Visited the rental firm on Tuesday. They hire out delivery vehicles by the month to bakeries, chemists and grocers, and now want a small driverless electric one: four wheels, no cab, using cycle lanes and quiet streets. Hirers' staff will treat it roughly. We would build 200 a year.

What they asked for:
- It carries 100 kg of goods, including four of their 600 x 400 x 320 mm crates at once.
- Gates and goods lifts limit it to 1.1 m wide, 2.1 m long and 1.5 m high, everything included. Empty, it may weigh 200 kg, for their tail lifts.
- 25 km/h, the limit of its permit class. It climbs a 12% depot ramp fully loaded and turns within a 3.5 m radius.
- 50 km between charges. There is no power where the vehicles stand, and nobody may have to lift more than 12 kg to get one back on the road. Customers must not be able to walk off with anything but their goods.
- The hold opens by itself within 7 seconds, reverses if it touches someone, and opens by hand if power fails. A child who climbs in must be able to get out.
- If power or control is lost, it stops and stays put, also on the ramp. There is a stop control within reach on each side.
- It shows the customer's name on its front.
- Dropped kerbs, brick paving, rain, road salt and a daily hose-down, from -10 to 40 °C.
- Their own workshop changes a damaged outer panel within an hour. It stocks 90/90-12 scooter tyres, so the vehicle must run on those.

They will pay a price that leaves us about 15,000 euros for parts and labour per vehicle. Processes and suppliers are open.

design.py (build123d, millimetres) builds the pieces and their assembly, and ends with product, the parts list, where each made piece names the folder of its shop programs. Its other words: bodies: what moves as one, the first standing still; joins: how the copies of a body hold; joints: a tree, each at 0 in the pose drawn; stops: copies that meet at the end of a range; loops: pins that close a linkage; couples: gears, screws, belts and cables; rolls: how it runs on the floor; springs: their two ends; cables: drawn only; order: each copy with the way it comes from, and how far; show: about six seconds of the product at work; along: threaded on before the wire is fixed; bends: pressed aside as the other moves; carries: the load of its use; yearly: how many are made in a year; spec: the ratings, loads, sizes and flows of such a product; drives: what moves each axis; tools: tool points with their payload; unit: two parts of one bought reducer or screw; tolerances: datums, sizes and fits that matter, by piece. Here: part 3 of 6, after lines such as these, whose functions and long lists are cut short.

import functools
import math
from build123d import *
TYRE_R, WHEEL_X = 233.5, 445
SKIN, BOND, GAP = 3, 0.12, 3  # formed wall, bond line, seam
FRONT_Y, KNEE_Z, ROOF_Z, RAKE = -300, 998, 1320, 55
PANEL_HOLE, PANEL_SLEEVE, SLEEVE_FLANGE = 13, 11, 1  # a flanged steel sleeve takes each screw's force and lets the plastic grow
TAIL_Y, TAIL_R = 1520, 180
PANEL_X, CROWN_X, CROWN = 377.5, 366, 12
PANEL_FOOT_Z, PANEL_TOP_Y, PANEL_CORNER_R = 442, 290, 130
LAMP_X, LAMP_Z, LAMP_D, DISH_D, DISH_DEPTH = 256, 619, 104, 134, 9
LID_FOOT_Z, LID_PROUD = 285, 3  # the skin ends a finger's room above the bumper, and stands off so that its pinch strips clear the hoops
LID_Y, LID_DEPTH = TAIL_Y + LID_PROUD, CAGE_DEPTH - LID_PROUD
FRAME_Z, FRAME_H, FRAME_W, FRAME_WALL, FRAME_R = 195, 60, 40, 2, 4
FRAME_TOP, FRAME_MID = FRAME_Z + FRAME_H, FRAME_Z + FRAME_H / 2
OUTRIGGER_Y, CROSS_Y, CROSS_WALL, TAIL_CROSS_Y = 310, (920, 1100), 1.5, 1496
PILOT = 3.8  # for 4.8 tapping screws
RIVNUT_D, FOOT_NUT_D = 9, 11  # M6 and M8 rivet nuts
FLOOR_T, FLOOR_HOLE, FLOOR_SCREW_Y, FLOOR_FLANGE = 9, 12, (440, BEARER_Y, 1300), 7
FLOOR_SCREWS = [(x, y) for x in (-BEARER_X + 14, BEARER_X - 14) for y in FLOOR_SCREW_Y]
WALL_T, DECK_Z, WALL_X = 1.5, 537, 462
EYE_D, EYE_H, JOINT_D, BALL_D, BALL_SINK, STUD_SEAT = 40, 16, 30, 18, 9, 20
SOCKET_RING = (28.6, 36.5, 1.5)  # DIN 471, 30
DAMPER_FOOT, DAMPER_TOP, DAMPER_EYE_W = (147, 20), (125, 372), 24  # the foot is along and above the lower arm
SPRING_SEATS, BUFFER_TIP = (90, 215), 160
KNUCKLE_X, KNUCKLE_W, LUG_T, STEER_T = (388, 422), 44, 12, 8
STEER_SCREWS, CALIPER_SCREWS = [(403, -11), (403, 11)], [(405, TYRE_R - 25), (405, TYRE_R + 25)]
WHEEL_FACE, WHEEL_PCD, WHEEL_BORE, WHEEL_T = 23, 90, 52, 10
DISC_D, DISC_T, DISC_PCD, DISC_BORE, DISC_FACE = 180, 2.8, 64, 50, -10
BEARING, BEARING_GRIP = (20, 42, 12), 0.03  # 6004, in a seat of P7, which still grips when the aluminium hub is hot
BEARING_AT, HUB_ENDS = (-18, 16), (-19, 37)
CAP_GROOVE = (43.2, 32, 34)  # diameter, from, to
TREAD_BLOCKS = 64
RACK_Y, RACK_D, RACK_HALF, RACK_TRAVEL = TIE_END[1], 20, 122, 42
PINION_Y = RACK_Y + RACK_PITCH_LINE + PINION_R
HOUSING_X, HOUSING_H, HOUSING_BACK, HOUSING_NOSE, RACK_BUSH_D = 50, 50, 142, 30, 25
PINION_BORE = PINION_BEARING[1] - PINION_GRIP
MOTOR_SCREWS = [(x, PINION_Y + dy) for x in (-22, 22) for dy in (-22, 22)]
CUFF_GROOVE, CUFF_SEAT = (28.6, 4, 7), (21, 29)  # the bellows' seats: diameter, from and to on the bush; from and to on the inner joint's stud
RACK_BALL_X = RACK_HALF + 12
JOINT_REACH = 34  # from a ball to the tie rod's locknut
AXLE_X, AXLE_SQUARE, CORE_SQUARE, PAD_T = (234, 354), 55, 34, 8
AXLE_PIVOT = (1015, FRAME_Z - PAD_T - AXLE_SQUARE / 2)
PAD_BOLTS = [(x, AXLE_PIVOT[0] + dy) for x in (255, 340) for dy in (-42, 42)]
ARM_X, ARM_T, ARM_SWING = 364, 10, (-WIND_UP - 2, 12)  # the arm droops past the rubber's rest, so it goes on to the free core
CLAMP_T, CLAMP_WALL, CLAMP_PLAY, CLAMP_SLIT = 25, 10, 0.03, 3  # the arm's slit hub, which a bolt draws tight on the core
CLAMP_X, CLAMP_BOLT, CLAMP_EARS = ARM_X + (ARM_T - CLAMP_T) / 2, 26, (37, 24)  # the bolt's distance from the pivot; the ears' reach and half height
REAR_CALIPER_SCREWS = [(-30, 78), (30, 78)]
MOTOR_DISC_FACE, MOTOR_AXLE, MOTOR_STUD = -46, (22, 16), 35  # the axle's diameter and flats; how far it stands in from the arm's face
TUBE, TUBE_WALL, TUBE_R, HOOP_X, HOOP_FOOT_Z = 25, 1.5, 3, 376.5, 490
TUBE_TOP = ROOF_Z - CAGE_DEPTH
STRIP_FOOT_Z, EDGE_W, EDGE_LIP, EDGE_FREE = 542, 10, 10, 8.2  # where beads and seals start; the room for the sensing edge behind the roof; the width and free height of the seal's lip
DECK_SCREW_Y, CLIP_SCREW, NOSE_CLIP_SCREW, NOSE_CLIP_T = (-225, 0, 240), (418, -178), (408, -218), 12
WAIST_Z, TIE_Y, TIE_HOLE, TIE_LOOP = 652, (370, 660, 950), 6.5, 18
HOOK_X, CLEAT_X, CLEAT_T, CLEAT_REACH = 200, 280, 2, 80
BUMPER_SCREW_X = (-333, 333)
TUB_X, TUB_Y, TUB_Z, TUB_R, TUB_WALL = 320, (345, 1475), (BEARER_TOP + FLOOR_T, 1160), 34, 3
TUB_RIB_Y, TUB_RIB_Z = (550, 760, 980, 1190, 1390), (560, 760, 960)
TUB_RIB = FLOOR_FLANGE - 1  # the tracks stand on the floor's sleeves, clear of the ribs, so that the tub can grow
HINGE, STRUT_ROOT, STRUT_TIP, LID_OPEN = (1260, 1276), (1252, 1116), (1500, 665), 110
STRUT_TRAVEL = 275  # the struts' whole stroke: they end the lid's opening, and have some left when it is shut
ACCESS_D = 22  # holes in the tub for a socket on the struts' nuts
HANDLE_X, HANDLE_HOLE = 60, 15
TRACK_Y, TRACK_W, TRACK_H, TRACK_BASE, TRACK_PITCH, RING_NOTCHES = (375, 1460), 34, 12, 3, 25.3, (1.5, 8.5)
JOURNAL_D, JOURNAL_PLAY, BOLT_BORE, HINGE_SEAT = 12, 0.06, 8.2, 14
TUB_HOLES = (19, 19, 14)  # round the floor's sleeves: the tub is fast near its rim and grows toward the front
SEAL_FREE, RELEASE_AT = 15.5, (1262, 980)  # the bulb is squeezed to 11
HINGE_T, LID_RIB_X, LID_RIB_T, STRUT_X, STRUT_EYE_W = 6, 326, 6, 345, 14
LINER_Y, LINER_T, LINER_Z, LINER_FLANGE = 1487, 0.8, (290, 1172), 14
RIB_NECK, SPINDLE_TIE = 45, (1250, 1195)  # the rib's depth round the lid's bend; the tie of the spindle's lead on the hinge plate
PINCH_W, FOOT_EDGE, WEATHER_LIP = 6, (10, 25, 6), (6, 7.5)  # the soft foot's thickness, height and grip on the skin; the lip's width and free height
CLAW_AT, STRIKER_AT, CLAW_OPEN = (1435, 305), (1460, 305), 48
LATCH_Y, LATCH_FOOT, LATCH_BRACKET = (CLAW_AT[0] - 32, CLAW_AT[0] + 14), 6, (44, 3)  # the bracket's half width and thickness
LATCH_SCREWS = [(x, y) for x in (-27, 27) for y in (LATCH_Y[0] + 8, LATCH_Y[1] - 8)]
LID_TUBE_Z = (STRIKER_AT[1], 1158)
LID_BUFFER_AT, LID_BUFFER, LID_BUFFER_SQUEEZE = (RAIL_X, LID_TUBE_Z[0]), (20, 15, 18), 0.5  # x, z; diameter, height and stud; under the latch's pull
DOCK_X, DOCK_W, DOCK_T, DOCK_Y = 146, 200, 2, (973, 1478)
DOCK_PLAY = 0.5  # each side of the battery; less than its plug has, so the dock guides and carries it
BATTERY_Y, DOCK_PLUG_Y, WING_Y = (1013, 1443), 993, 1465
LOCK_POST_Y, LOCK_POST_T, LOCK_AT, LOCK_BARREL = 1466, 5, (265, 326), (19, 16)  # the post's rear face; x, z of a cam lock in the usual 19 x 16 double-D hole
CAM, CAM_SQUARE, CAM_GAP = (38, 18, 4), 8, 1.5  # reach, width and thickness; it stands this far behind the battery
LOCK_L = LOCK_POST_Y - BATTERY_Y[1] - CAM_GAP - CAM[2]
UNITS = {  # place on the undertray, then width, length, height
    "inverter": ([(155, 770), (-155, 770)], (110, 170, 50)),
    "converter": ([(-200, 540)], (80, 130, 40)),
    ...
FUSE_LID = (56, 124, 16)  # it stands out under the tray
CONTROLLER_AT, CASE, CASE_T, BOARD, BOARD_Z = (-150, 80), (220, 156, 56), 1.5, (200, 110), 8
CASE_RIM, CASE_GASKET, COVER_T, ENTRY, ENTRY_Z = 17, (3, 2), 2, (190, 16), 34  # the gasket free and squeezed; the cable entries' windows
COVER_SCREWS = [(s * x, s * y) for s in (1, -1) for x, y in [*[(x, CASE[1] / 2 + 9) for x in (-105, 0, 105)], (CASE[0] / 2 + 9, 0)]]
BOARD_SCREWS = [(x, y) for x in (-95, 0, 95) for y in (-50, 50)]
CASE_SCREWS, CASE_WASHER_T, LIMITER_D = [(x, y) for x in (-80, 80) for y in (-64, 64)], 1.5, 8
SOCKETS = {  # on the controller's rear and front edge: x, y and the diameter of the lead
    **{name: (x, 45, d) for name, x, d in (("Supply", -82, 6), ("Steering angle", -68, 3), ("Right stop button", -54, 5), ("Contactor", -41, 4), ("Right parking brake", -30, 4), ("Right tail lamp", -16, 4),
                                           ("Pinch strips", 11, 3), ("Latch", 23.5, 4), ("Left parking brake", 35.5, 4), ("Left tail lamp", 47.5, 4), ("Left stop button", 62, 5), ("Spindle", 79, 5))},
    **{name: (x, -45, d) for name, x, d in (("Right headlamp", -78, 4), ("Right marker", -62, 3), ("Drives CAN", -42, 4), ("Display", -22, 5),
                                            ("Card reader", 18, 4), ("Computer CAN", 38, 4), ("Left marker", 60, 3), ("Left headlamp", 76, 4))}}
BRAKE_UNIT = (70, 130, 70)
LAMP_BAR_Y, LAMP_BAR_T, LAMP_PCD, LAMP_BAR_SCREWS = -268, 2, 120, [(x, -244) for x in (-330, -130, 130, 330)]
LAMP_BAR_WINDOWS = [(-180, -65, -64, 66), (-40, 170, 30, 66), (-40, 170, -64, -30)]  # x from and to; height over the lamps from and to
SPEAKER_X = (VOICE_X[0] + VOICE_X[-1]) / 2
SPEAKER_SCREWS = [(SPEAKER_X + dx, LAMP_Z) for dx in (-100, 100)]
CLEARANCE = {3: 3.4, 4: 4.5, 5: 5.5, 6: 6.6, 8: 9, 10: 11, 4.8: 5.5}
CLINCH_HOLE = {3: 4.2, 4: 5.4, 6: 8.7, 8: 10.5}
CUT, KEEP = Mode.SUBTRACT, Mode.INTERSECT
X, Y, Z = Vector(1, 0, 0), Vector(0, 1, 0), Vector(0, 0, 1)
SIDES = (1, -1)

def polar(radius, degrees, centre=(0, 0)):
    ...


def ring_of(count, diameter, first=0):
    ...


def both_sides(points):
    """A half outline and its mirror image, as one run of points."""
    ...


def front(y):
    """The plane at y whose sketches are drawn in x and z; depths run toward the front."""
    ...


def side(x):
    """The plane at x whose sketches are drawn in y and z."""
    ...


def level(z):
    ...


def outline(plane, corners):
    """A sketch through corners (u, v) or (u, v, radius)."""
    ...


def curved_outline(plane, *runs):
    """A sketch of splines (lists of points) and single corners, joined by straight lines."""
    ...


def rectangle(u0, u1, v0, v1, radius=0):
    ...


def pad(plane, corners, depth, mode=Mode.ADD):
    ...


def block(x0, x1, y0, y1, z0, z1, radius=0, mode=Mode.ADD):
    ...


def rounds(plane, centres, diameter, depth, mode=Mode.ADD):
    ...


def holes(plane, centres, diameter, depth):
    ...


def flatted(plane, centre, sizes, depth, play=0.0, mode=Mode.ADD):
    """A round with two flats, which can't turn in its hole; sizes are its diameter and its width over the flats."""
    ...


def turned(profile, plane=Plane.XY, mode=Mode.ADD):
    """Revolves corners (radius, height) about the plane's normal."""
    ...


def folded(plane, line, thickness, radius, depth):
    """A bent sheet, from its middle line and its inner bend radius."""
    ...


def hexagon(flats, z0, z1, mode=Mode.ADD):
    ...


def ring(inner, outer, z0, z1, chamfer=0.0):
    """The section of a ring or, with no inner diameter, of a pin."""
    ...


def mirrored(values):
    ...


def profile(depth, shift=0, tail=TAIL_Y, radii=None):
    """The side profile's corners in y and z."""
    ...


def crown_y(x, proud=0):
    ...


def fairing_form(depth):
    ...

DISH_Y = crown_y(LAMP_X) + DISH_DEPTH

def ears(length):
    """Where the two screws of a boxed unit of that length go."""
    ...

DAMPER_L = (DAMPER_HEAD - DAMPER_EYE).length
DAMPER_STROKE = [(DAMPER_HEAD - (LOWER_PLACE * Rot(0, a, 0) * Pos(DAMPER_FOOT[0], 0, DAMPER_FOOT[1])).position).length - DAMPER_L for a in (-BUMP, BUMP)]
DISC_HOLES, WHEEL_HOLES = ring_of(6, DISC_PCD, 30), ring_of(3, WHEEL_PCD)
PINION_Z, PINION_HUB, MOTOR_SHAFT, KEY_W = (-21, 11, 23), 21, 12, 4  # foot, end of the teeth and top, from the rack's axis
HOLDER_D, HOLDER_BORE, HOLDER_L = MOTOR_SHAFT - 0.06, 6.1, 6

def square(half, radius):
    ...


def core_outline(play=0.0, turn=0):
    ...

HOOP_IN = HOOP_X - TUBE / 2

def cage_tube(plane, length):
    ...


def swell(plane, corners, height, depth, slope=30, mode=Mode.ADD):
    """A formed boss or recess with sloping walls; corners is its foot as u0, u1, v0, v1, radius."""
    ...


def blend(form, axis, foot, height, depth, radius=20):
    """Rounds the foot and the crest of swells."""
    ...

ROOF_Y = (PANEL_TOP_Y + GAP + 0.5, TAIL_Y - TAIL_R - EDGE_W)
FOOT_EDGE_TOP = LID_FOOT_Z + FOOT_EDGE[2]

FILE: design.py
def make_foot_edge():
    """The lid's leading edge: a hollow sensing profile that folds round a finger while the lid reverses."""
    (thickness, height, _), y = FOOT_EDGE, LID_Y - SKIN - 1.5
    with BuildPart() as edge:
        pad(side(-PANEL_X), [(y, FOOT_EDGE_TOP), (y, LID_FOOT_Z - height, 4.5), (y + thickness, LID_FOOT_Z - height, 4.5), (y + thickness, LID_FOOT_Z - 2, 4.5), (LID_Y + 1.5, FOOT_EDGE_TOP)], 2 * PANEL_X)
        pad(side(-PANEL_X), rectangle(y + 1.5, y + thickness - 1.5, LID_FOOT_Z - height + 1.5, LID_FOOT_Z - 3, 3), 2 * PANEL_X, CUT)
        block(-PANEL_X, PANEL_X, LID_Y - SKIN, LID_Y, LID_FOOT_Z, FOOT_EDGE_TOP, mode=CUT)
    return edge.part


@functools.cache
def lid_form(depth):
    with BuildPart() as form:
        y, top = TAIL_Y - TAIL_R - 40, ROOF_Z + LID_PROUD - depth
        pad(side(-420), [(y, 200), (y, top + 1.2), (y + 40, top), (LID_Y - depth, top, TAIL_R + LID_PROUD - depth), (LID_Y - depth, 200)], 840)
        swell(Plane((0, LID_Y, 0), -X, Y), (-270, 270, 400, 1070, 70), -10, depth, 20, CUT)
        blend(form, Axis.Y, LID_Y - depth, -10, depth)
    return form.part


def make_lid_skin():
    with BuildPart() as skin:
        add(lid_form(0))
        add(lid_form(SKIN), mode=CUT)
        block(-PANEL_X, PANEL_X, ROOF_Y[1] + EDGE_W + GAP + 1, 1600, LID_FOOT_Z, 1400, mode=KEEP)
        holes(front(LID_Y), HANDLE_SCREWS, HANDLE_HOLE, SKIN)
    return skin.part


GOOSENECK = (102, 134, -108)  # inner and outer radius about the hinge, and where its arm leaves


def make_lid_rib():
    """Follows the lid's skin, deepest round the bend where the strut's moment is greatest, and ends in a gooseneck that passes under the roof's edge."""
    inner, outer, angle = GOOSENECK
    back, top, radius, start = TAIL_Y - LID_DEPTH, ROOF_Z - LID_DEPTH, TAIL_R - LID_DEPTH, HINGE[0] - 60
    with BuildPart() as rib:
        pad(side(0), [(start, top), (start, top - RIB_NECK), (back - RIB_NECK, top - RIB_NECK, radius - RIB_NECK), (back - RIB_NECK, top - radius - 20),
                      (LINER_Y, STRUT_TIP[1] + 60), (LINER_Y, LINER_Z[0]), (back, LINER_Z[0]), (back, top)], LID_RIB_T)
        holes(side(0), [HINGE], 2 * inner, LID_RIB_T)
        with BuildSketch(side(0)) as gooseneck:
            with Locations(HINGE):
                Circle(outer)
                Circle(inner, mode=CUT)
            Polygon(HINGE, polar(200, angle, HINGE), polar(200, -35, HINGE), polar(200, 30, HINGE), align=None, mode=KEEP)
            with Locations(polar((inner + outer) / 4, angle, HINGE)):
                SlotCenterToCenter((inner + outer) / 2, outer - inner, rotation=angle)
        extrude(gooseneck.sketch, amount=LID_RIB_T, dir=X)
        pad(side(0), [(start, 200), (start, top), (back, top, radius), (back, 200)], LID_RIB_T, KEEP)
        for corner in (polar(inner, angle + 9, HINGE), polar(outer, -6, HINGE)):
            fillet(rib.edges().filter_by(Axis.X).sort_by_distance((0, *corner))[0], 15)
        holes(side(0), [HINGE], HINGE_SEAT, LID_RIB_T)
        holes(side(0), [STRUT_TIP], CLINCH_HOLE[8], LID_RIB_T)
    return rib.part


STRIKER_SCREWS = [(x, STRIKER_AT[1]) for x in (-28, 28)]
HANDLE_SCREWS = both_sides([(HANDLE_X, STRIKER_AT[1])])


def make_lid_liner():
    """Its flanges are bonded between the ribs, and notched for the tubes and the struts' nuts."""
    edge, y, (foot, top) = LID_RIB_X - BOND, LINER_Y - LINER_T / 2, LINER_Z
    x, root = edge - LINER_T / 2, edge - 2 * LINER_T
    with BuildPart() as liner:
        folded(level(foot), both_sides([(x, y), (x, LINER_Y + LINER_FLANGE)]), LINER_T, LINER_T, top - foot)
        for z in (*LID_TUBE_Z, STRUT_TIP[1]):
            for s in SIDES:
                block(s * root, s * LID_RIB_X, y - 5, y + 2 * LINER_FLANGE, z - 20, z + 20, mode=CUT)
        holes(front(LINER_Y), STRIKER_SCREWS, CLEARANCE[6], LINER_T)
    return liner.part


def make_lid_tube():
    """Backs the liner: the upper one against the seal, the lower one between striker and handle."""
    with BuildPart() as tube:
        cage_tube(side(-LID_RIB_X), 2 * LID_RIB_X)
        holes(front(0), [(x, 0) for x, _ in STRIKER_SCREWS], RIVNUT_D, TUBE)
        holes(front(0), [(x, 0) for x, _ in HANDLE_SCREWS], RIVNUT_D, -TUBE)
    return tube.part


RIB_OUT, PLATE_IN = LID_RIB_X + LID_RIB_T, HOOP_IN - HINGE_T
HINGE_SLEEVE = (24, PLATE_IN - RIB_OUT - 1.5, PLATE_IN - LID_RIB_X + 0.8)  # the collar's diameter and length, and the whole length
STRUT_SLEEVE = (20, STRUT_X - RIB_OUT - STRUT_EYE_W / 2 - 0.3, STRUT_X - RIB_OUT + STRUT_EYE_W / 2 + 0.3)


def sleeve_profile(collar, step, length):
    """A bolt clamps the collar to the plate, so that the journal's moment doesn't bend the bolt."""
    r = (JOURNAL_D - JOURNAL_PLAY) / 2
    return [(r - 0.4, length), (r, length - 0.4), (r, step), (collar / 2 - 0.4, step), (collar / 2, step - 0.4), (collar / 2, 0)]


def make_hinge_sleeve():
    with BuildPart() as sleeve:
        turned([(BOLT_BORE / 2, HINGE_SLEEVE[2]), *sleeve_profile(*HINGE_SLEEVE), (BOLT_BORE / 2, 0)])
    return sleeve.part


def make_strut_sleeve():
    with BuildPart() as sleeve:
        turned([(BOLT_BORE / 2, STRUT_SLEEVE[2]), *sleeve_profile(*STRUT_SLEEVE), (BOLT_BORE / 2, 0)])
    return sleeve.part


def tub_outline(inset, rib=0):
    return rectangle(-TUB_X + inset + rib, TUB_X - inset - rib, TUB_Z[0] + inset + rib, TUB_Z[1] - inset - rib, TUB_R - inset)


@functools.cache
def tub_form(depth):
    """The closed moulding, whose tail is cut off; it is ribbed all round."""
    rows = [(TUB_Y[0] + depth, 0)]
    for y in TUB_RIB_Y:
        rows += [(y - 45 - depth / 8, 0), (y - 20 - depth / 8, TUB_RIB), (y + 20 + depth / 8, TUB_RIB), (y + 45 + depth / 8, 0)]
    with BuildPart() as form:
        loft([outline(front(y), tub_outline(depth, rib)) for y, rib in rows + [(TUB_Y[1] + 40 - depth, 0)]], ruled=True)
        ends = form.edges().group_by(Axis.Y)
        fillet(ends[0] + ends[-1], 24 - depth)
        y, wide = TUB_Y[0] + depth, depth / 8
        for z in TUB_RIB_Z:
            pad(side(-TUB_X - 10), [(y - 6, z - 70 - wide), (y + 6, z - 20 - wide, 30 + depth), (y + 6, z + 20 + wide, 30 + depth), (y - 6, z + 70 + wide)], 2 * TUB_X + 20, CUT)
    return form.part


def make_tub():
    with BuildPart() as tub:
        add(tub_form(0))
        add(tub_form(TUB_WALL), mode=CUT)
        block(-400, 400, TUB_Y[1], 1600, 300, 1300, mode=CUT)
        for y, diameter in zip(FLOOR_SCREW_Y, TUB_HOLES):
            holes(level(TUB_Z[0]), [spot for spot in FLOOR_SCREWS if spot[1] == y], diameter, TUB_WALL)
        holes(side(-TUB_X), [RELEASE_AT], 12.5, TUB_WALL)
        holes(side(-TUB_X), [STRUT_ROOT], ACCESS_D, 2 * TUB_X)
    return tub.part


BUMPER_Y, BUMPER_Z = TAIL_CROSS_Y + FRAME_W / 2, (182, FRAME_TOP + 1)
BUMPER_HOLES = (PANEL_SLEEVE + 0.2, PANEL_HOLE)  # the first locates it, the second lets it grow


@functools.cache
def bumper_form(depth):
    with BuildPart() as form:
        block(-420, 420, BUMPER_Y - 40, BUMPER_Y + SKIN - depth, 140, 300)
        swell(Plane((0, BUMPER_Y + SKIN, 0), -X, Y), (-312, 312, BUMPER_Z[0] + 4, BUMPER_Z[1] - 4, 32), 9, depth, 22)
    return form.part


def make_bumper():
    with BuildPart() as bumper:
        add(bumper_form(0))
        add(bumper_form(SKIN), mode=CUT)
        block(-PANEL_X, PANEL_X, BUMPER_Y, 1600, *BUMPER_Z, mode=KEEP)
        for x, diameter in zip(BUMPER_SCREW_X, BUMPER_HOLES):
            holes(front(BUMPER_Y), [(x, FRAME_MID)], diameter, -SKIN)
    return bumper.part


@functools.cache
def make_left_arch_clip():
    """Ties the skirt to the deck."""
    x, y = CLIP_SCREW
    with BuildPart() as clip:
        block(x - 12, 480, y - 18, y + 18, DECK_Z, DECK_Z + 18, 4)
        add(fairing_form(SKIN + BOND), mode=KEEP)
        holes(level(DECK_Z), [CLIP_SCREW], PILOT, 18)
    return clip.part


def make_right_arch_clip():
    with BuildPart() as clip:
        mirror(make_left_arch_clip(), Plane.YZ)
    return clip.part


@functools.cache
def make_left_nose_clip():
    """Bonded to the nose and screwed up to the deck."""
    (x, y), top = NOSE_CLIP_SCREW, DECK_Z - WALL_T
    with BuildPart() as clip:
        pad(front(y + 14), [(x - 12, top), (x - 12, top - NOSE_CLIP_T, 3), (x + 14, top - NOSE_CLIP_T, 6), (x + 26, top - 40, 3), (470, top - 40), (470, top)], 28)
        add(fairing_form(SKIN + BOND), mode=KEEP)
        holes(level(top), [NOSE_CLIP_SCREW], PANEL_HOLE, -NOSE_CLIP_T)
    return clip.part

def make_right_nose_clip():
    with BuildPart() as clip:
        mirror(make_left_nose_clip(), Plane.YZ)
    return clip.part


def make_panel_hook():
    """Bonded under the front panel's top edge; it slides under the first cross tube."""
    y, z = OUTRIGGER_Y - TUBE / 2, TUBE_TOP - TUBE - 0.1
    with BuildPart() as hook:
        pad(side(-20), [(242, ROOF_Z), (242, z + 19, 2), (y - 14, z - 8, 8), (y + 20, z - 8, 2), (y + 20, z - 3), (y + 10, z), (y - 4, z, 3), (PANEL_TOP_Y - 14, ROOF_Z)], 40)
        pad(side(-20), profile(SKIN + BOND, crown_y(HOOK_X) - FRONT_Y), 40, KEEP)
    return hook.part


def make_panel_cleat():
    """Bonded behind the front panel and screwed up to the deck; its slot sets the seam."""
    half = CLEAT_T / 2
    with BuildPart() as cleat:
        folded(side(-25), [(half, -42), (half, -half), (CLEAT_REACH + 12, -half)], CLEAT_T, 2, 50)
        with BuildSketch():
            with Locations((0, CLEAT_REACH)):
                SlotOverall(12, CLEARANCE[6], rotation=90)
        extrude(amount=-CLEAT_T, mode=CUT)
    return cleat.part


NOSE_PAD_X, NOSE_PAD_Z, NOSE_PAD_T = (-200, 0, 200), 413, 8


def make_nose_pad():
    with BuildPart() as spacer:
        block(-15, 15, -8, 8, 0, NOSE_PAD_T, 3)
    return spacer.part


LAMP_SCREWS = [(s * LAMP_X + u, LAMP_Z + v) for s in SIDES for u, v in ring_of(3, LAMP_PCD, 90)]


def make_lamp_bar():
    y = LAMP_BAR_Y + LAMP_BAR_T / 2
    with BuildPart() as bar:
        folded(side(-350), [(y + 36, DECK_Z + 1), (y, DECK_Z + 1), (y, LAMP_Z + 85), (y + 18, LAMP_Z + 85)], LAMP_BAR_T, 2, 700)
        holes(front(y + 5), [(s * LAMP_X, LAMP_Z) for s in SIDES], 90, 10)
        holes(front(y + 5), [(SPEAKER_X, LAMP_Z)], 24, 10)
        for x0, x1, low, high in LAMP_BAR_WINDOWS:
            pad(front(y + 5), rectangle(x0, x1, LAMP_Z + low, LAMP_Z + high, 15), 10, CUT)
        holes(front(y + 5), LAMP_SCREWS + SPEAKER_SCREWS, CLINCH_HOLE[4], 10)
        holes(level(DECK_Z), LAMP_BAR_SCREWS, CLEARANCE[4], 5)
    return bar.part


def case_outline(out):
    return rectangle(-CASE[0] / 2 - out, CASE[0] / 2 + out, -CASE[1] / 2 - out, CASE[1] / 2 + out, 4)


def entry_outline(out):
    return rectangle(-ENTRY[0] / 2 - out, ENTRY[0] / 2 + out, ENTRY_Z - ENTRY[1] / 2 - out, ENTRY_Z + ENTRY[1] / 2 + out, 5 + out)


def make_controller_tray():
    """A pan with a flange all round. Its corner seams are welded tight; the beads are left off"""
    (length, width, height), half, corner = CASE, CASE_T / 2, 2 * CASE_T
    with BuildPart() as tray:
        for plane, span, run in ((side(corner - length / 2), width, length), (front(width / 2 - corner), length, width)):
            wall = span / 2 - half
            folded(plane, both_sides([(wall, half), (wall, height - half), (span / 2 + CASE_RIM, height - half)]), CASE_T, CASE_T, run - 2 * corner)
            for s in SIDES:
                pad(plane.offset(0.2 - CASE_T), rectangle(s * wall - half, s * wall + half, corner + 1, height - corner - 1), run - corner - 0.4)
                reach = CASE_RIM if span == width else CASE_T + 0.6
                pad(plane.offset(-corner - reach), rectangle(s * (span / 2 + CASE_T + 1), s * (span / 2 + CASE_RIM), height - CASE_T, height), run + 2 * reach)
        pad(level(0), case_outline(CASE_RIM), height, KEEP)
        pad(front(width / 2), entry_outline(0), width, CUT)
        holes(level(height), COVER_SCREWS, CLINCH_HOLE[4], -CASE_T)
        holes(level(0), BOARD_SCREWS, CLINCH_HOLE[3], CASE_T)
        holes(level(0), CASE_SCREWS, CLEARANCE[4], CASE_T)
    return tray.part


def make_controller_cover():
    with BuildPart() as cover:
        pad(level(0), case_outline(CASE_RIM), COVER_T)
        holes(level(0), COVER_SCREWS, CLEARANCE[4], COVER_T)
    return cover.part


def make_controller_gasket():
    """A spacer ring at each screw sets its squeeze."""
    with BuildPart() as gasket:
        pad(level(0), case_outline(CASE_RIM), CASE_GASKET[0])
        pad(level(0), case_outline(-CASE_T), CASE_GASKET[0], CUT)
        holes(level(0), COVER_SCREWS, LIMITER_D, CASE_GASKET[0])
    return gasket.part


def make_controller_board():
    with BuildPart() as board:
        block(-BOARD[0] / 2, BOARD[0] / 2, -BOARD[1] / 2, BOARD[1] / 2, 0, 1.6, 2)
        holes(level(0), BOARD_SCREWS, 3.2, 1.6)
    return board.part


# ---------------------------------------------------------------- standard parts
PITCH = {3: 0.5, 4: 0.7, 5: 0.8, 6: 1, 8: 1.25, 10: 1.5, 12: 1.75, 16: 1.5, 19: 1, 22: 1.5}
FLATS = {6: 10, 8: 13, 10: 16, 12: 18, 16: 24, 19: 22}


def shank(m, length):
    turned([(0, -length), (m / 2 - 0.12 * m, -length), (m / 2, 0.12 * m - length), (m / 2, 0), (0, 0)])


def make_cap_screw(m, length):
    head, key = {4: (7, 3), 5: (8.5, 4), 6: (10, 5), 8: (13, 6), 10: (16, 8)}[m]
    with BuildPart() as screw:
        shank(m, length)
        turned([(0, 0), (head / 2, 0), (head / 2, 0.9 * m), (head / 2 - 0.5, m), (0, m)])
        hexagon(key, 0.45 * m, m, CUT)
    return screw.part


def make_button_screw(m, length):
    r, h, key = {3: 2.85, 4: 3.8, 5: 4.75, 6: 5.25}[m], 0.55 * m, {3: 2, 4: 2.5, 5: 3, 6: 4}[m]
    with BuildPart() as screw:
        shank(m, length)
        turned([(0, 0), (r, 0), (r, 0.5 * h, 0.4 * h), (0.45 * r, h), (0, h)])
        hexagon(key, 0.4 * h, h, CUT)
    return screw.part


def make_hex_bolt(m, length):
    with BuildPart() as bolt:
        shank(m, length)
        hexagon(FLATS[m], 0, {8: 5.3, 10: 6.4}[m])
    return bolt.part


def make_tapping_screw(d, length):
    with BuildPart() as screw:
        turned([(0, -length), (0.1 * d, -length), (d / 2, 0.8 * d - length), (d / 2, 0), (0.95 * d, 0), (0.95 * d, 0.48 * d), (0.63 * d, 0.83 * d), (0, 0.83 * d)])
        for a, b in ((0.46 * d, 0.1 * d), (0.1 * d, 0.46 * d)):
            block(-a, a, -b, b, 0.42 * d, d, mode=CUT)
    return screw.part


def make_locknut(m):
    body, top = {8: (6.8, 9.2), 10: (8.4, 11.4), 16: (14.8, 19.6)}[m]
    with BuildPart() as nut:
        hexagon(FLATS[m], 0, body)
        turned([(0, body), (0.47 * FLATS[m], body), (0.4 * FLATS[m], top), (0, top)])
        holes(level(0), [(0, 0)], m, top)
    return nut.part


def make_thin_nut(m, height=None):
    with BuildPart() as nut:
        hexagon(FLATS[m], 0, height or m / 2)
        holes(level(0), [(0, 0)], m, m)
    return nut.part


def make_clinch_nut(m):
    body, height = {4: (7.9, 2), 6: (11, 4), 8: (12.7, 5.5)}[m]
    with BuildPart() as nut:
        turned([(m / 2, -0.9), (CLINCH_HOLE[m] / 2, -0.9), (CLINCH_HOLE[m] / 2, 0), (body / 2, 0), (body / 2, height), (m / 2, height)])
    return nut.part


def make_ring(inner, outer, length, start=0, chamfer=0.0):
    with BuildPart() as part:
        turned(ring(inner, outer, start, start + length, chamfer))
    return part.part


def make_rivet_nut(m, diameter):
    """Set in a thin wall, with its small head flush; the bulge behind the wall is left off"""
    with BuildPart() as nut:
        turned(ring(m, diameter, -2 * m, 0))
    return nut.part


def make_circlip(inner, outer, thickness):
    with BuildPart() as clip:
        turned(ring(inner, outer, 0, thickness))
        block(0, outer, -1.5, 1.5, 0, thickness, mode=CUT)
    return clip.part


def make_wing_screw():
    with BuildPart() as screw:
        shank(6, 16)
        turned(ring(0, 12, 0, 9))
        pad(front(1.5), both_sides([(5, 2), (16.5, 10, 3), (14, 17, 3), (3, 9)]), 3)
    return screw.part


def make_flanged_bush(bore, seat, flange, length):
    with BuildPart() as bush:
        turned([(bore / 2, -length), (seat / 2 + 0.03, -length), (seat / 2 + 0.03, 0), (flange / 2, 0), (flange / 2, 1), (bore / 2, 1)])
    return bush.part


def make_spacer_sleeve(length, flange, thickness):
    with BuildPart() as sleeve:
        turned([(3.1, -length), (PANEL_SLEEVE / 2, -length), (PANEL_SLEEVE / 2, 0), (flange / 2, 0), (flange / 2, thickness), (3.1, thickness)])
    return sleeve.part


def make_grommet(hole, wall, blind=False):
    r = hole / 2
    with BuildPart() as grommet:
        turned([(r - 3, -2), (r, -2), (r + 1, 0), (r, 0), (r, wall), (r + 3, wall), (r + 3, wall + 2, 1), (r - 3, wall + 2)])
        if blind:
            turned(ring(0, hole, wall, wall + 2))
    return grommet.part


def make_gland(hole, wall, lanes):
    """A split grommet, closed but for one tight bore for each line; the bores lie along x."""
    with BuildPart() as gland:
        add(make_grommet(hole, wall, blind=True))
        for diameter, place in lanes.items():
            holes(level(wall), [(place, 0)], diameter, 2)
    return gland.part


def make_cable_entry(s):
    """Snaps into the controller's rear (1) or front (-1) wall and seals each lead."""
    wall = s * CASE[1] / 2
    with BuildPart() as entry:
        pad(front(wall), entry_outline(3), -s * 2.5)
        pad(front(wall), entry_outline(0), s * CASE_T)
        loft([outline(front(wall - s * depth), entry_outline(out)) for depth, out in ((CASE_T, 0.8), (CASE_T + 2, 0))])
        for x, y, d in SOCKETS.values():
            if s * y > 0:
                holes(front(wall + 10), [(x, ENTRY_Z)], d, 20)
    return entry.part


def make_cable_tie(loop, grip):
    """Its barbed foot snaps through a wall of that grip; the cables run along y."""
    r = TIE_HOLE / 2
    with BuildPart() as tie:
        turned([(0, -grip - 4), (r - 1, -grip - 4), (r + 0.4, -grip), (r - 0.05, -grip), (r - 0.05, 0), (6, 0), (5, 2), (2, 2), (2, 4.7), (0, 4.7)])
        block(-0.9, 0.9, -5, 5, -grip - 4, -0.3, mode=CUT)
        rounds(front(2.4), [(0, 5 + loop / 2)], loop + 2.6, 4.8)
        holes(front(2.4), [(0, 5 + loop / 2)], loop, 4.8)
    return tie.part


CLIP_H = 3.5  # from a lead clip's foot to the middle of its lead


def make_lead_clip():
    """The lead runs along x."""
    with BuildPart() as clip:
        block(-6, 6, -6, 6, 0, 1, 1.5)
        pad(side(-3), [(-3, 0), (3, 0), (3, CLIP_H + 3, 2.5), (-3, CLIP_H + 3, 2.5)], 6)
        holes(side(-3), [(0, CLIP_H)], SOCKETS["Pinch strips"][2], 6)
    return clip.part


# ---------------------------------------------------------------- bought units of the running gear
def ball_seat():
    """The hollow of a ball joint, open toward +z."""
    Sphere(BALL_D / 2 + 0.04, mode=CUT)
    turned([(0, 0), (6.5, 4.5), (13, BALL_SINK + 0.1), (0, BALL_SINK + 0.1)], mode=CUT)


def make_ball_socket():
    foot = BALL_SINK - EYE_H
    with BuildPart() as socket:
        turned([(0, foot - 4), (17, foot - 4, 1.5), (17, foot), (JOINT_D / 2 + 0.04, foot), (JOINT_D / 2 + 0.04, BALL_SINK + 3), (JOINT_D / 2 - 0.7, BALL_SINK + 4), (13, BALL_SINK + 4), (13, BALL_SINK), (0, BALL_SINK)])
        turned(ring(*SOCKET_RING[:2], BALL_SINK, BALL_SINK + 1.6), mode=CUT)
        ball_seat()
    return socket.part


def make_ball_stud():
    with BuildPart() as stud:
        Sphere(BALL_D / 2)
        turned([(0, 0), (4, 0), (4, 13), (8.5, 16), (8.5, STUD_SEAT), (5, STUD_SEAT), (5, STUD_SEAT + 25), (0, STUD_SEAT + 25)])
    return stud.part


def make_rod_end():
    with BuildPart() as end:
        turned([(0, -12), (14, -12, 3), (14, BALL_SINK), (0, BALL_SINK)])
        turned([(0, 10), (7, 10), (7, 22), (5, 24), (5, JOINT_REACH + 23), (0, JOINT_REACH + 23)], Plane.YZ)
        ball_seat()
    return end.part


def make_inner_socket():
    back = RACK_HALF - RACK_BALL_X
    with BuildPart() as socket:
        turned([(0, back - 14), (5, back - 14), (5, back), (14, back), (14, BALL_SINK), (0, BALL_SINK)])
        ball_seat()
    return socket.part


def make_inner_stud():
    with BuildPart() as stud:
        Sphere(BALL_D / 2)
        turned([(0, 0), (4, 0), (4, 16), (6, 19), (6, CUFF_SEAT[0]), (5, CUFF_SEAT[0]), (5, CUFF_SEAT[1]), (5.5, CUFF_SEAT[1]), (5, CUFF_SEAT[1] + 2), (5, JOINT_REACH + 23), (0, JOINT_REACH + 23)])
    return stud.part


BELLOWS_X, FOLDS, FOLD_DEPTH = (HOUSING_X + 1, RACK_BALL_X + CUFF_SEAT[1]), 11, 6.5


def make_bellows():
    """Encloses the inner joint. Its folds have 165 of wall, and span 125 at full lock."""
    length, mouth = BELLOWS_X[1] - BELLOWS_X[0], RACK_BALL_X + BALL_SINK - BELLOWS_X[0]
    bead, low, high = CUFF_GROOVE[0] / 2, CUFF_GROOVE[1] - 1, CUFF_GROOVE[2] - 1
    wave = [(14.8 + FOLD_DEPTH * (k % 2), 9 + (mouth - 9) * k / (2 * FOLDS)) for k in range(1, 2 * FOLDS + 1)]
    inside = [(14.55, 0), (14.55, low), (bead, low + 0.3), (bead, high - 0.3), (14.55, high), (14.55, 9), *wave, (12, length - 14), (6.3, length - 7.9), (4.85, length - 7.9), (4.85, length)]  # both cuffs are 3% under size
    outside = [(16.15, 0), (16.15, 9), *[(r + 1.6, z) for r, z in wave], (13.6, length - 13.5), (6.85, length - 6), (6.85, length)]
    with BuildPart() as bellows:
        turned(inside + outside[::-1])
    return bellows.part


def damper_eye(z):
    rounds(front(DAMPER_EYE_W / 2 - 0.1), [(0, z)], 21, DAMPER_EYE_W - 0.2)


PISTON = (70, 80)


def make_damper_body():
    floor, roof = PISTON[0] + DAMPER_STROKE[0], PISTON[1] + DAMPER_STROKE[1]
    with BuildPart() as body:
        damper_eye(0)
        turned([(0, 6), (8, 6), (8, 19), (14.5, 23, 2), (14.5, SPRING_SEATS[0] - 6), (26, SPRING_SEATS[0] - 6), (26, SPRING_SEATS[0]), (14.5, SPRING_SEATS[0]),
                (14.5, 150), (5.05, 150), (5.05, roof), (12, roof), (12, floor), (0, floor)])
        holes(front(20), [(0, 0)], 8.1, 40)
    return body.part


def make_damper_rod():
    seat = SPRING_SEATS[1]
    with BuildPart() as rod:
        damper_eye(DAMPER_L)
        turned([(0, PISTON[0]), (11.95, PISTON[0]), (11.95, PISTON[1]), (5, PISTON[1]), (5, seat), (26, seat), (26, seat + 4), (8, seat + 10), (8, DAMPER_L - 6), (0, DAMPER_L - 6)])
        holes(front(20), [(0, DAMPER_L)], 8.1, 40)
    return rod.part


def make_damper_buffer():
    """Takes up the last 14 of the wheel's bump travel."""
    with BuildPart() as buffer:
        turned([(5, BUFFER_TIP), (12, BUFFER_TIP, 3), (15, SPRING_SEATS[1]), (5, SPRING_SEATS[1])])
    return buffer.part


def make_grease_cap():
    """Its bead snaps into the hub's groove."""
    (groove, low, high), end, r = CAP_GROOVE, HUB_ENDS[1], BEARING[1] / 2 - 0.05
    with BuildPart() as cap:
        turned([(19.5, 30), (r - 0.3, 30), (r, low + 0.1), (groove / 2 - 0.1, high - 0.6), (groove / 2 - 0.1, high - 0.05), (r, high - 0.05), (r, end), (23, end), (23, end + 1.5), (20, end + 1.5),
                (18, 54, 6), (0, 54), (0, 52.5), (16.7, 52.5, 4.5), (18.6, end), (19.5, end - 1)])
    return cap.part


def make_rim():
    """12 x 2.15 inches, with six spokes and three bolts."""
    face = WHEEL_FACE + WHEEL_T
    with BuildPart() as rim:
        turned([(WHEEL_BORE / 2 + 0.1, WHEEL_FACE), (100, WHEEL_FACE + 2), (136, 14), (136, -12), (148, -20), (148, -31), (164, -31), (164, -27), (152, -27), (152, -17), (140, -10),
                (140, 10), (152, 17), (152, 27), (164, 27), (164, 31), (148, 31), (142, 22), (100, face, 40), (WHEEL_BORE / 2 + 0.1, face)])
        turned(ring(WHEEL_BORE + 0.2, 112, WHEEL_FACE, face))
        for k in range(6):
            turn = 60 * k + 30
            pad(level(5), [(*polar(62, turn), 7), (*polar(131, turn - 21), 9), (*polar(131, turn + 21), 9)], 35, CUT)
        holes(level(WHEEL_FACE), WHEEL_HOLES, CLEARANCE[10], WHEEL_T)
    return rim.part


def make_tyre():
    """A smooth middle rib, two grooves to each side of it, and slanted cross grooves."""
    half = [(164, 27), (170, 36), (182, 43.5), (198, 46), (214, 43), (225, 34), (231, 20)]
    with BuildPart() as tyre:
        outer = [(r, -w) for r, w in half] + [(TYRE_R, 0)] + half[::-1]
        revolve(curved_outline(Plane.XZ, outer, (152, 27), (152, 20), [(168, 22), (198, 39), (224, 0), (198, -39), (168, -22)], (152, -20), (152, -27)), Axis.Z)
        for s in SIDES:
            for radius, w in ((230.5, 6), (228, 21)):
                turned(rectangle(radius, 240, s * w - 0.8, s * w + 0.8), mode=CUT)
        sipes = []
        for s in SIDES:
            slant = Plane((0, 0, s * 6), X, (0, 1, -s * 0.45))
            sipe = Solid.extrude(outline(slant, [(231, 0), (240, 0), (240, -s * 39), (216.5, -s * 39), (225, -s * 27), (229, -s * 15)]).face(), slant.z_dir * 1.6)
            sipes += [Rot(0, 0, 360 * (k + 0.25 * s) / TREAD_BLOCKS) * sipe for k in range(TREAD_BLOCKS)]
        add(sipes, mode=CUT)
    return tyre.part


def caliper_jaws(face):
    """Straddles a disc whose outer face is at z = face; the axle is the z axis and the caliper lies toward +y."""
    pad(level(face - DISC_T - 16), [(-22, 60, 8), (22, 60, 8), (28, 110, 12), (-28, 110, 12)], DISC_T + 32)
    turned(ring(0, DISC_D + 3, face - DISC_T - 0.3, face + 0.3), mode=CUT)


def make_front_caliper():
    z = CALIPER_SCREWS[0][0] - WHEEL_X
    with BuildPart() as caliper:
        caliper_jaws(DISC_FACE)
        pad(level(z - 7), both_sides([(36, KNUCKLE_W / 2), (36, 32), (19, 32), (19, 66), (14, 96, 6)]), 19)
        holes(front(KNUCKLE_W / 2), [(sz - TYRE_R, z) for _, sz in CALIPER_SCREWS], CLEARANCE[6], -10)
    return caliper.part


ARM_FACE = ARM_X + ARM_T - WHEEL_X


def make_rear_caliper():
    with BuildPart() as caliper:
        caliper_jaws(MOTOR_DISC_FACE)
        pad(level(ARM_FACE), rectangle(-40, 40, 68, 88, 9), 12)
        rounds(level(ARM_FACE - 14), [(0, 112)], 40, 28)  # parking spring and its solenoid
        holes(level(ARM_FACE), REAR_CALIPER_SCREWS, 8, 12)
    return caliper.part


MOTOR_BEARINGS = (MOTOR_DISC_FACE + 2, 8)


def make_motor_stator():
    """The fixed axle with its flats, the wound stator and the planet carrier."""
    with BuildPart() as stator:
        turned(ring(0, 16, ARM_FACE - MOTOR_STUD, ARM_FACE - ARM_T + 1))
        flatted(level(ARM_FACE - ARM_T + 1), (0, 0), MOTOR_AXLE, ARM_T - 1)
        turned([(0, ARM_FACE), (13.5, ARM_FACE), (13.5, MOTOR_BEARINGS[0]), (10, MOTOR_BEARINGS[0]), (10, -20), (42, -20), (42, -7), (10, -7), (10, 1), (60, 1), (60, 5), (10, 5), (10, 20), (0, 20)])
        with BuildSketch(level(-20)):
            with PolarLocations(52, 18):
                Rectangle(24, 10)
        extrude(amount=13)
    return stator.part


def make_motor_rotor():
    """Magnet bell and sun wheel."""
    with BuildPart() as rotor:
        turned([(10.05, -6.8), (16, -6.8), (16, -5), (65, -5), (65, -20), (73, -20), (73, -2), (18, -2), (18, 0.8), (10.05, 0.8)])
    return rotor.part


def make_motor_shell():
    (low, high), disc = MOTOR_BEARINGS, MOTOR_DISC_FACE
    with BuildPart() as shell:
        turned([(14, disc - 4), (DISC_BORE / 2, disc - 4), (DISC_BORE / 2, disc), (38, disc), (38, -27), (84, -27, 6), (84, WHEEL_FACE, 10), (WHEEL_BORE / 2, WHEEL_FACE), (WHEEL_BORE / 2, 40, 5), (0, 40),
                (0, 24), (18, 24), (18, high + 12), (21, high + 12), (21, high), (62, high - 1), (62, -1), (74, -1), (74, -23), (18, -23), (18, low + 12), (21, low + 12), (21, low), (14, low)])
        holes(level(disc), DISC_HOLES, 5, 11)
        holes(level(WHEEL_FACE), WHEEL_HOLES, 10, -15.5)
    return shell.part


def make_torsion_housing():
    """z runs outward along the pivot, y up."""
    half, length = AXLE_SQUARE / 2, AXLE_X[1] - AXLE_X[0]
    with BuildPart() as housing:
        pad(level(AXLE_X[0]), rectangle(-half, half, -half, half, 5), length)
        block(-56, 56, half - 5, half, AXLE_X[0], AXLE_X[1])
        pad(level(AXLE_X[0] + 4), rectangle(3 - half, half - 3, 3 - half, half - 3, 2), length - 8, CUT)
        holes(level(AXLE_X[0] + 2), [(0, 0)], 45, length)
        holes(front(half), [(y - AXLE_PIVOT[0], x) for x, y in PAD_BOLTS], CLEARANCE[8], 5)
    return housing.part


def make_torsion_core():
    """The clamp's bolt lies in a groove across its corners, so the arm can't slide off."""
    with BuildPart() as core:
        pad(level(AXLE_X[0] + 2.2), core_outline(), CLAMP_X + CLAMP_T + 1 - AXLE_X[0] - 2.2)
        chamfer(core.edges().group_by(Axis.Z)[-1], 1)
        turned(ring(0, 44.9, AXLE_X[1] - 3.8, AXLE_X[1] + 0.2))
        turned(ring(0, 52, AXLE_X[1] + 0.2, CLAMP_X))
        with Locations((0, 0, CLAMP_X + CLAMP_T / 2)):
            Torus(CLAMP_BOLT, 5.3, rotation=(0, 0, 45), mode=CUT)
    return core.part


CORD_R = ((AXLE_SQUARE / 2 - 3) * math.sqrt(2) - CORE_SQUARE / 2) / (1 + math.sqrt(2))


def make_steering_motor():
    with BuildPart() as motor:
        block(-28, 28, -28, 28, 0, 6, 5)
        turned([(0, -1.5), (PINION_BORE / 2 - 0.02, -1.5), (PINION_BORE / 2 - 0.02, 6), (25, 6), (25, 66), (26, 66), (26, 128, 2), (20, 128), (20, 146), (24, 146), (24, 168, 3), (0, 168)])
        holes(level(0), [(x, y - PINION_Y) for x, y in MOTOR_SCREWS], CLEARANCE[5], 6)
        holes(level(-1.5), [(0, 0)], MOTOR_SHAFT + 0.1, 30)
    return motor.part


def make_steering_shaft():
    foot = PINION_Z[0] + HOLDER_L + 0.5 - HOUSING_H / 2
    with BuildPart() as shaft:
        turned(ring(0, MOTOR_SHAFT - 0.02, foot, 28.4))
        block(0, 7.5, -KEY_W / 2 + 0.01, KEY_W / 2 - 0.01, foot + 3, foot + 28)
    return shaft.part


# ---------------------------------------------------------------- bought units of the body
STRUT_L = math.dist(STRUT_ROOT, STRUT_TIP)
STRUT_STROKE = math.dist(STRUT_ROOT, polar(math.dist(HINGE, STRUT_TIP), math.degrees(math.atan2(STRUT_TIP[1] - HINGE[1], STRUT_TIP[0] - HINGE[0])) + LID_OPEN, HINGE)) - STRUT_L


def strut_eye(z):
    rounds(side(-STRUT_EYE_W / 2), [(0, z)], 20, STRUT_EYE_W)


def make_strut_body(diameter):
    floor = 170 + STRUT_STROKE - STRUT_TRAVEL
    with BuildPart() as body:
        strut_eye(0)
        turned([(0, 6), (6, 6), (6, 18), (diameter / 2, 22), (diameter / 2, 205 + STRUT_STROKE), (5.05, 205 + STRUT_STROKE), (5.05, 180 + STRUT_STROKE), (8, 180 + STRUT_STROKE), (8, floor), (0, floor)])
        holes(side(-20), [(0, 0)], JOURNAL_D + 0.1, 40)
    return body.part


def make_strut_rod():
    with BuildPart() as rod:
        strut_eye(STRUT_L)
        turned([(0, 170), (7.95, 170), (7.95, 180), (5, 180), (5, STRUT_L - 6), (0, STRUT_L - 6)])
        holes(side(-20), [(0, STRUT_L)], JOURNAL_D + 0.1, 40)
    return rod.part


def make_latch():
    """Four screws, in steel sleeves of its foot, stand round the claw."""
    y, z = CLAW_AT
    with BuildPart() as latch:
        block(-35, 35, *LATCH_Y, FRAME_TOP, FRAME_TOP + LATCH_FOOT, 4)
        block(-20, 20, *LATCH_Y, FRAME_TOP + LATCH_FOOT, z + 16, 4)
        block(-3.2, 3.2, y - 20, y + 20, z - 14, z + 20, mode=CUT)
        holes(side(-14), [CLAW_AT], 8.1, 28)
        holes(level(FRAME_TOP), LATCH_SCREWS, CLEARANCE[6], LATCH_FOOT)
    return latch.part


def make_claw():
    """Its ramp draws the striker in against the seal."""
    y, z = CLAW_AT
    with BuildPart() as claw:
        pad(side(-3), [(y - 10, z - 10, 9), (y + 12, z - 10, 6), (y + 18, z + 4), (y + 29, z + 4, 2), (y + 29, z - 2, 10), (y + 30.5, z - 9, 20), (y + 30.5, z - 19, 1), (y + 40, z - 11, 4), (y + 40, z + 12, 8), (y - 10, z + 12, 9)], 6)
        rounds(side(-13.9), [CLAW_AT], 8, 27.8)
    return claw.part


def make_striker():
    (y, z), back = STRIKER_AT, LINER_Y - LINER_T
    with BuildPart() as striker:
        pad(front(back), rectangle(-37, 37, z - 12, z + 12, 6), 3)
        for x in (-16, 10):
            pad(side(x), [(y - 6, z - 6, 5), (back, z - 6), (back, z + 6), (y - 6, z + 6, 5)], 6)
        rounds(side(-12), [STRIKER_AT], 7, 24)
        with BuildSketch(front(back)):
            with Locations(*STRIKER_SCREWS):
                SlotOverall(13, CLEARANCE[6], rotation=90)  # sets it to the claw
        extrude(amount=3, mode=CUT)
    return striker.part


def make_lid_seal():
    """An edge trim with a bulb, pushed on to the tub's rim; it is drawn free."""
    with BuildPart() as seal:
        pad(front(TUB_Y[1] + SEAL_FREE), tub_outline(-4), SEAL_FREE + 10)
        pad(front(TUB_Y[1] + SEAL_FREE), tub_outline(TUB_WALL + 10), SEAL_FREE + 10, CUT)
        extrude(outline(front(TUB_Y[1]), tub_outline(0)) - outline(front(TUB_Y[1]), tub_outline(TUB_WALL)), amount=12, dir=-Y, mode=CUT)
    return seal.part


def make_lid_buffer():
    """The shut lid's stop; it is screwed in or out to set the lid's seam, and locked by a nut."""
    diameter, height, stud = LID_BUFFER
    with BuildPart() as buffer:
        shank(6, stud)
        turned([(0, 0), (diameter / 2, 0), (diameter / 2, height, 2), (0, height)])
    return buffer.part


def make_lid_handle():
    """Its spigots pass through the skin and stand on the lid's tube."""
    z, x = STRIKER_AT[1], HANDLE_X
    with BuildPart() as handle:
        pad(level(z - 9), both_sides([(x + 10, LID_Y), (x + 10, LID_Y + 34, 14)]), 18)
        pad(level(z - 9), both_sides([(x - 10, LID_Y), (x - 10, LID_Y + 25, 6)]), 18, CUT)
        rounds(front(LID_Y), HANDLE_SCREWS, PANEL_SLEEVE, LID_Y - LINER_Y - TUBE)
        holes(front(LID_Y + 2), HANDLE_SCREWS, CLEARANCE[6], 20)
        holes(front(LID_Y + 2), HANDLE_SCREWS, 11.5, -40)
    return handle.part


def make_cargo_track():
    """Crates slide on it, above the lid's seal."""
    y0, y1 = TRACK_Y
    with BuildPart() as track:
        pad(side(-TRACK_W / 2), [(y0, 0), (y1, 0), (y1, TRACK_H - 3), (y1 - 8, TRACK_H), (y0, TRACK_H)], TRACK_W)
        pad(front(y1), both_sides([(10, TRACK_BASE), (10, 8), (5, 8), (5, TRACK_H)]), y1 - y0, CUT)
        holes(level(8), [(0, FLOOR_SCREW_Y[0] + TRACK_PITCH * k) for k in range(-2, 40)], 19, TRACK_H)
        holes(level(0), [(0, y) for y in FLOOR_SCREW_Y], CLEARANCE[6], TRACK_BASE)
    return track.part


def make_lashing_ring():
    """Locks into any notch of the track; it stops a crate and takes a strap."""
    with BuildPart() as fitting:
        turned([(0, 4), (9.3, 4), (9.3, 8), (4.9, 8), (4.9, TRACK_H), (0, TRACK_H)])
        block(-12, 12, -20, 23, TRACK_H, TRACK_H + 12, 5)
        rounds(level(8.2), [(0, TRACK_PITCH / 2)], 18.8, 4)
        rounds(front(2.5), [(0, TRACK_H + 25)], 36, 5)
        holes(front(2.5), [(0, TRACK_H + 25.5)], 26, 5)
    return fitting.part


def plug_nose(y, out):
    return outline(front(y), rectangle(-24 - out, 24 + out, 14 - out, 36 + out))


def make_battery():
    (y0, y1), half = BATTERY_Y, DOCK_W / 2 - DOCK_T - DOCK_PLAY
    with BuildPart() as battery:
        pad(front(y1), rectangle(-half, half, 5, 87, 8), y1 - y0)
        for s in SIDES:
            block(s * 85 - 5, s * 85 + 5, y0, y1, 0, 6)
            pad(level(0), [(s * (half - 6), y0), (s * (half + 1), y0), (s * (half + 1), y0 + 28)], 90, CUT)  # leads it into the dock
        block(-16, 16, y1 - 5, WING_Y + 9, 0, 8, 4)
        pad(level(58), both_sides([(60, y1 - 1), (60, y1 + 26, 12)]), 14)
        block(-46, 46, y1, y1 + 16, 58, 72, 4, CUT)
        holes(level(0), [(0, WING_Y)], CLEARANCE[6], 8)
        loft([plug_nose(y0 + depth, out) for depth, out in ((0, 3), (2, 1.2), (12.2, 1.2))], ruled=True, mode=CUT)
    return battery.part


def make_dock_plug():
    with BuildPart() as plug:
        block(-54, 54, DOCK_PLUG_Y - 9, DOCK_PLUG_Y + 9, 0, 4, 4)
        block(-32, 32, DOCK_PLUG_Y - 15, BATTERY_Y[0], 0, 44, 3)
        loft([plug_nose(BATTERY_Y[0] + depth, out) for depth, out in ((0, 0), (7, 0), (12, -2))], ruled=True)
        holes(level(0), [(x, DOCK_PLUG_Y) for x in (-45, 45)], CLEARANCE[4], 4)
    return plug.part


def make_battery_lock():
    with BuildPart() as barrel:
        flatted(level(0), (0, 0), LOCK_BARREL, 0.5 - LOCK_L)
        turned([(0, 0), (11.5, 0), (10, 4), (0, 4)])
        holes(level(4), [(0, 0)], 12.1, -LOCK_L - 4)
        holes(level(4), [(0, 0)], 15.1, -2.05)
    return barrel.part

def make_lock_plug():
    """Only the depot's key turns it, and the key comes out only when it is locked."""
    with BuildPart() as plug:
        turned([(0, -LOCK_L), (6, -LOCK_L), (6, 2), (7.5, 2), (7.5, 4), (0, 4)])
        pad(level(-LOCK_L), square(CAM_SQUARE / 2, 1), 0.3 - CAM[2])
        holes(level(-LOCK_L - CAM[2]), [(0, 0)], 5, 10)
        block(-4, 4, -1, 1, -6, 4, mode=CUT)
    return plug.part


def make_lock_cam():
    """Bars the battery's way out; a quarter turn swings it down beside the dock."""
    reach, width, thickness = CAM
    with BuildPart() as cam:
        pad(level(-LOCK_L), rectangle(-width / 2, reach, -width / 2, width / 2, 8), -thickness)
        pad(level(-LOCK_L), square(CAM_SQUARE / 2 + 0.03, 1), -thickness, CUT)
    return cam.part


def make_unit(width, length, height, fins=0):
    """A sealed unit with two screw ears; its sockets are a strip along its top."""
    with BuildPart() as unit:
        block(-width / 2, width / 2, -length / 2, length / 2, 0, height - 8, 5)
        block(-12, 12, -length / 2 - 15, length / 2 + 15, 0, 3, 5)
        block(-10, 10, -length / 2 + 6, length / 2 - 6, 0, height, 2)
        for x in mirrored([18 + 8 * k for k in range(fins)]):
            block(x - 1.2, x + 1.2, -length / 2 + 6, length / 2 - 6, 1, height)
        holes(level(0), ears(length), CLEARANCE[4], 3)
    return unit.part


def make_fuse_box():
    """Its collar passes through the undertray, with the fuses inside."""
    width, length, depth = FUSE_LID
    with BuildPart() as box:
        add(make_unit(*UNITS["fuse box"][1]))
        block(2 - width / 2, width / 2 - 2, 2 - length / 2, length / 2 - 2, -depth / 2, 0, 4)
        for s in SIDES:
            block(s * (width / 2 - 2) - 1, s * (width / 2 - 2) + 1, -10, 10, -3, 0, mode=CUT)
    return box.part


def make_fuse_lid():
    """Two finger catches hold it over the fuses."""
    width, length, depth = FUSE_LID
    with BuildPart() as lid:
        block(-width / 2, width / 2, -length / 2, length / 2, -depth, 0, 6)
        block(-width / 2 - 2, width / 2 + 2, -10, 10, -depth + 3, -3)
        block(2 - width / 2, width / 2 - 2, 2 - length / 2, length / 2 - 2, 2 - depth, 0, 4, CUT)
        for s in SIDES:
            pad(front(9), [(s * (width / 2 - inset), z) for inset, z in ((2, 0), (2.6, -2.4), (2.6, -3), (2, -3))], 18)
    return lid.part


def make_brake_unit():
    width, length, height = BRAKE_UNIT
    with BuildPart() as unit:
        block(-12, 12, -length / 2 - 15, length / 2 + 15, 0, 3, 5)
        block(-20, 20, -length / 2, -5, 0, 44, 4)  # master cylinder
        rounds(front(length / 2), [(0, width / 2 - 6)], width - 12, length / 2 + 6)  # motor
        rounds(level(44), [(0, -35)], 36, height - 44)  # reservoir with two chambers
        rounds(front(-length / 2), [(0, 30)], 20, 3)  # plug of the rear circuit's pressure limiter
        holes(level(0), ears(length), CLEARANCE[4], 3)
    return unit.part


LAMP_FACE = LAMP_BAR_Y - DISH_Y - 6  # the bezel lies just behind the panel


def make_headlamp():
    with BuildPart() as lamp:
        turned([(0, -42), (44, -42, 14), (44, 0), (65, 0), (65, 4), (55, 4), (55, LAMP_FACE), (42, LAMP_FACE), (42, LAMP_FACE - 4), (0, LAMP_FACE - 4)])
        holes(level(0), ring_of(3, LAMP_PCD, 90), CLEARANCE[4], 4)
    return lamp.part


def make_lamp_ring():
    with BuildPart() as light:
        turned([(33, LAMP_FACE - 4), (39.5, LAMP_FACE - 4), (39.5, LAMP_FACE + 3, 3), (33, LAMP_FACE + 3, 3)])
    return light.part


def make_lamp_optic():
    with BuildPart() as optic:
        block(-7.5, 7.5, -16.5, 16.5, LAMP_FACE - 4, LAMP_FACE + 3, 2.5)
    return optic.part


def make_lamp_lens():
    with BuildPart() as lens:
        turned([(40, LAMP_FACE - 4), (42, LAMP_FACE - 4), (42, LAMP_FACE + 7, 5), (0, LAMP_FACE + 10), (0, LAMP_FACE + 8), (40, LAMP_FACE + 5, 3)])
    return lens.part


def make_speaker():
    with BuildPart() as speaker:
        block(-108, 108, -10, 10, 0, 3, 5)
        block(-90, 90, -24, 24, 0, 36, 20)
        holes(level(0), [(x - SPEAKER_X, 0) for x, _ in SPEAKER_SCREWS], CLEARANCE[4], 3)
    return speaker.part
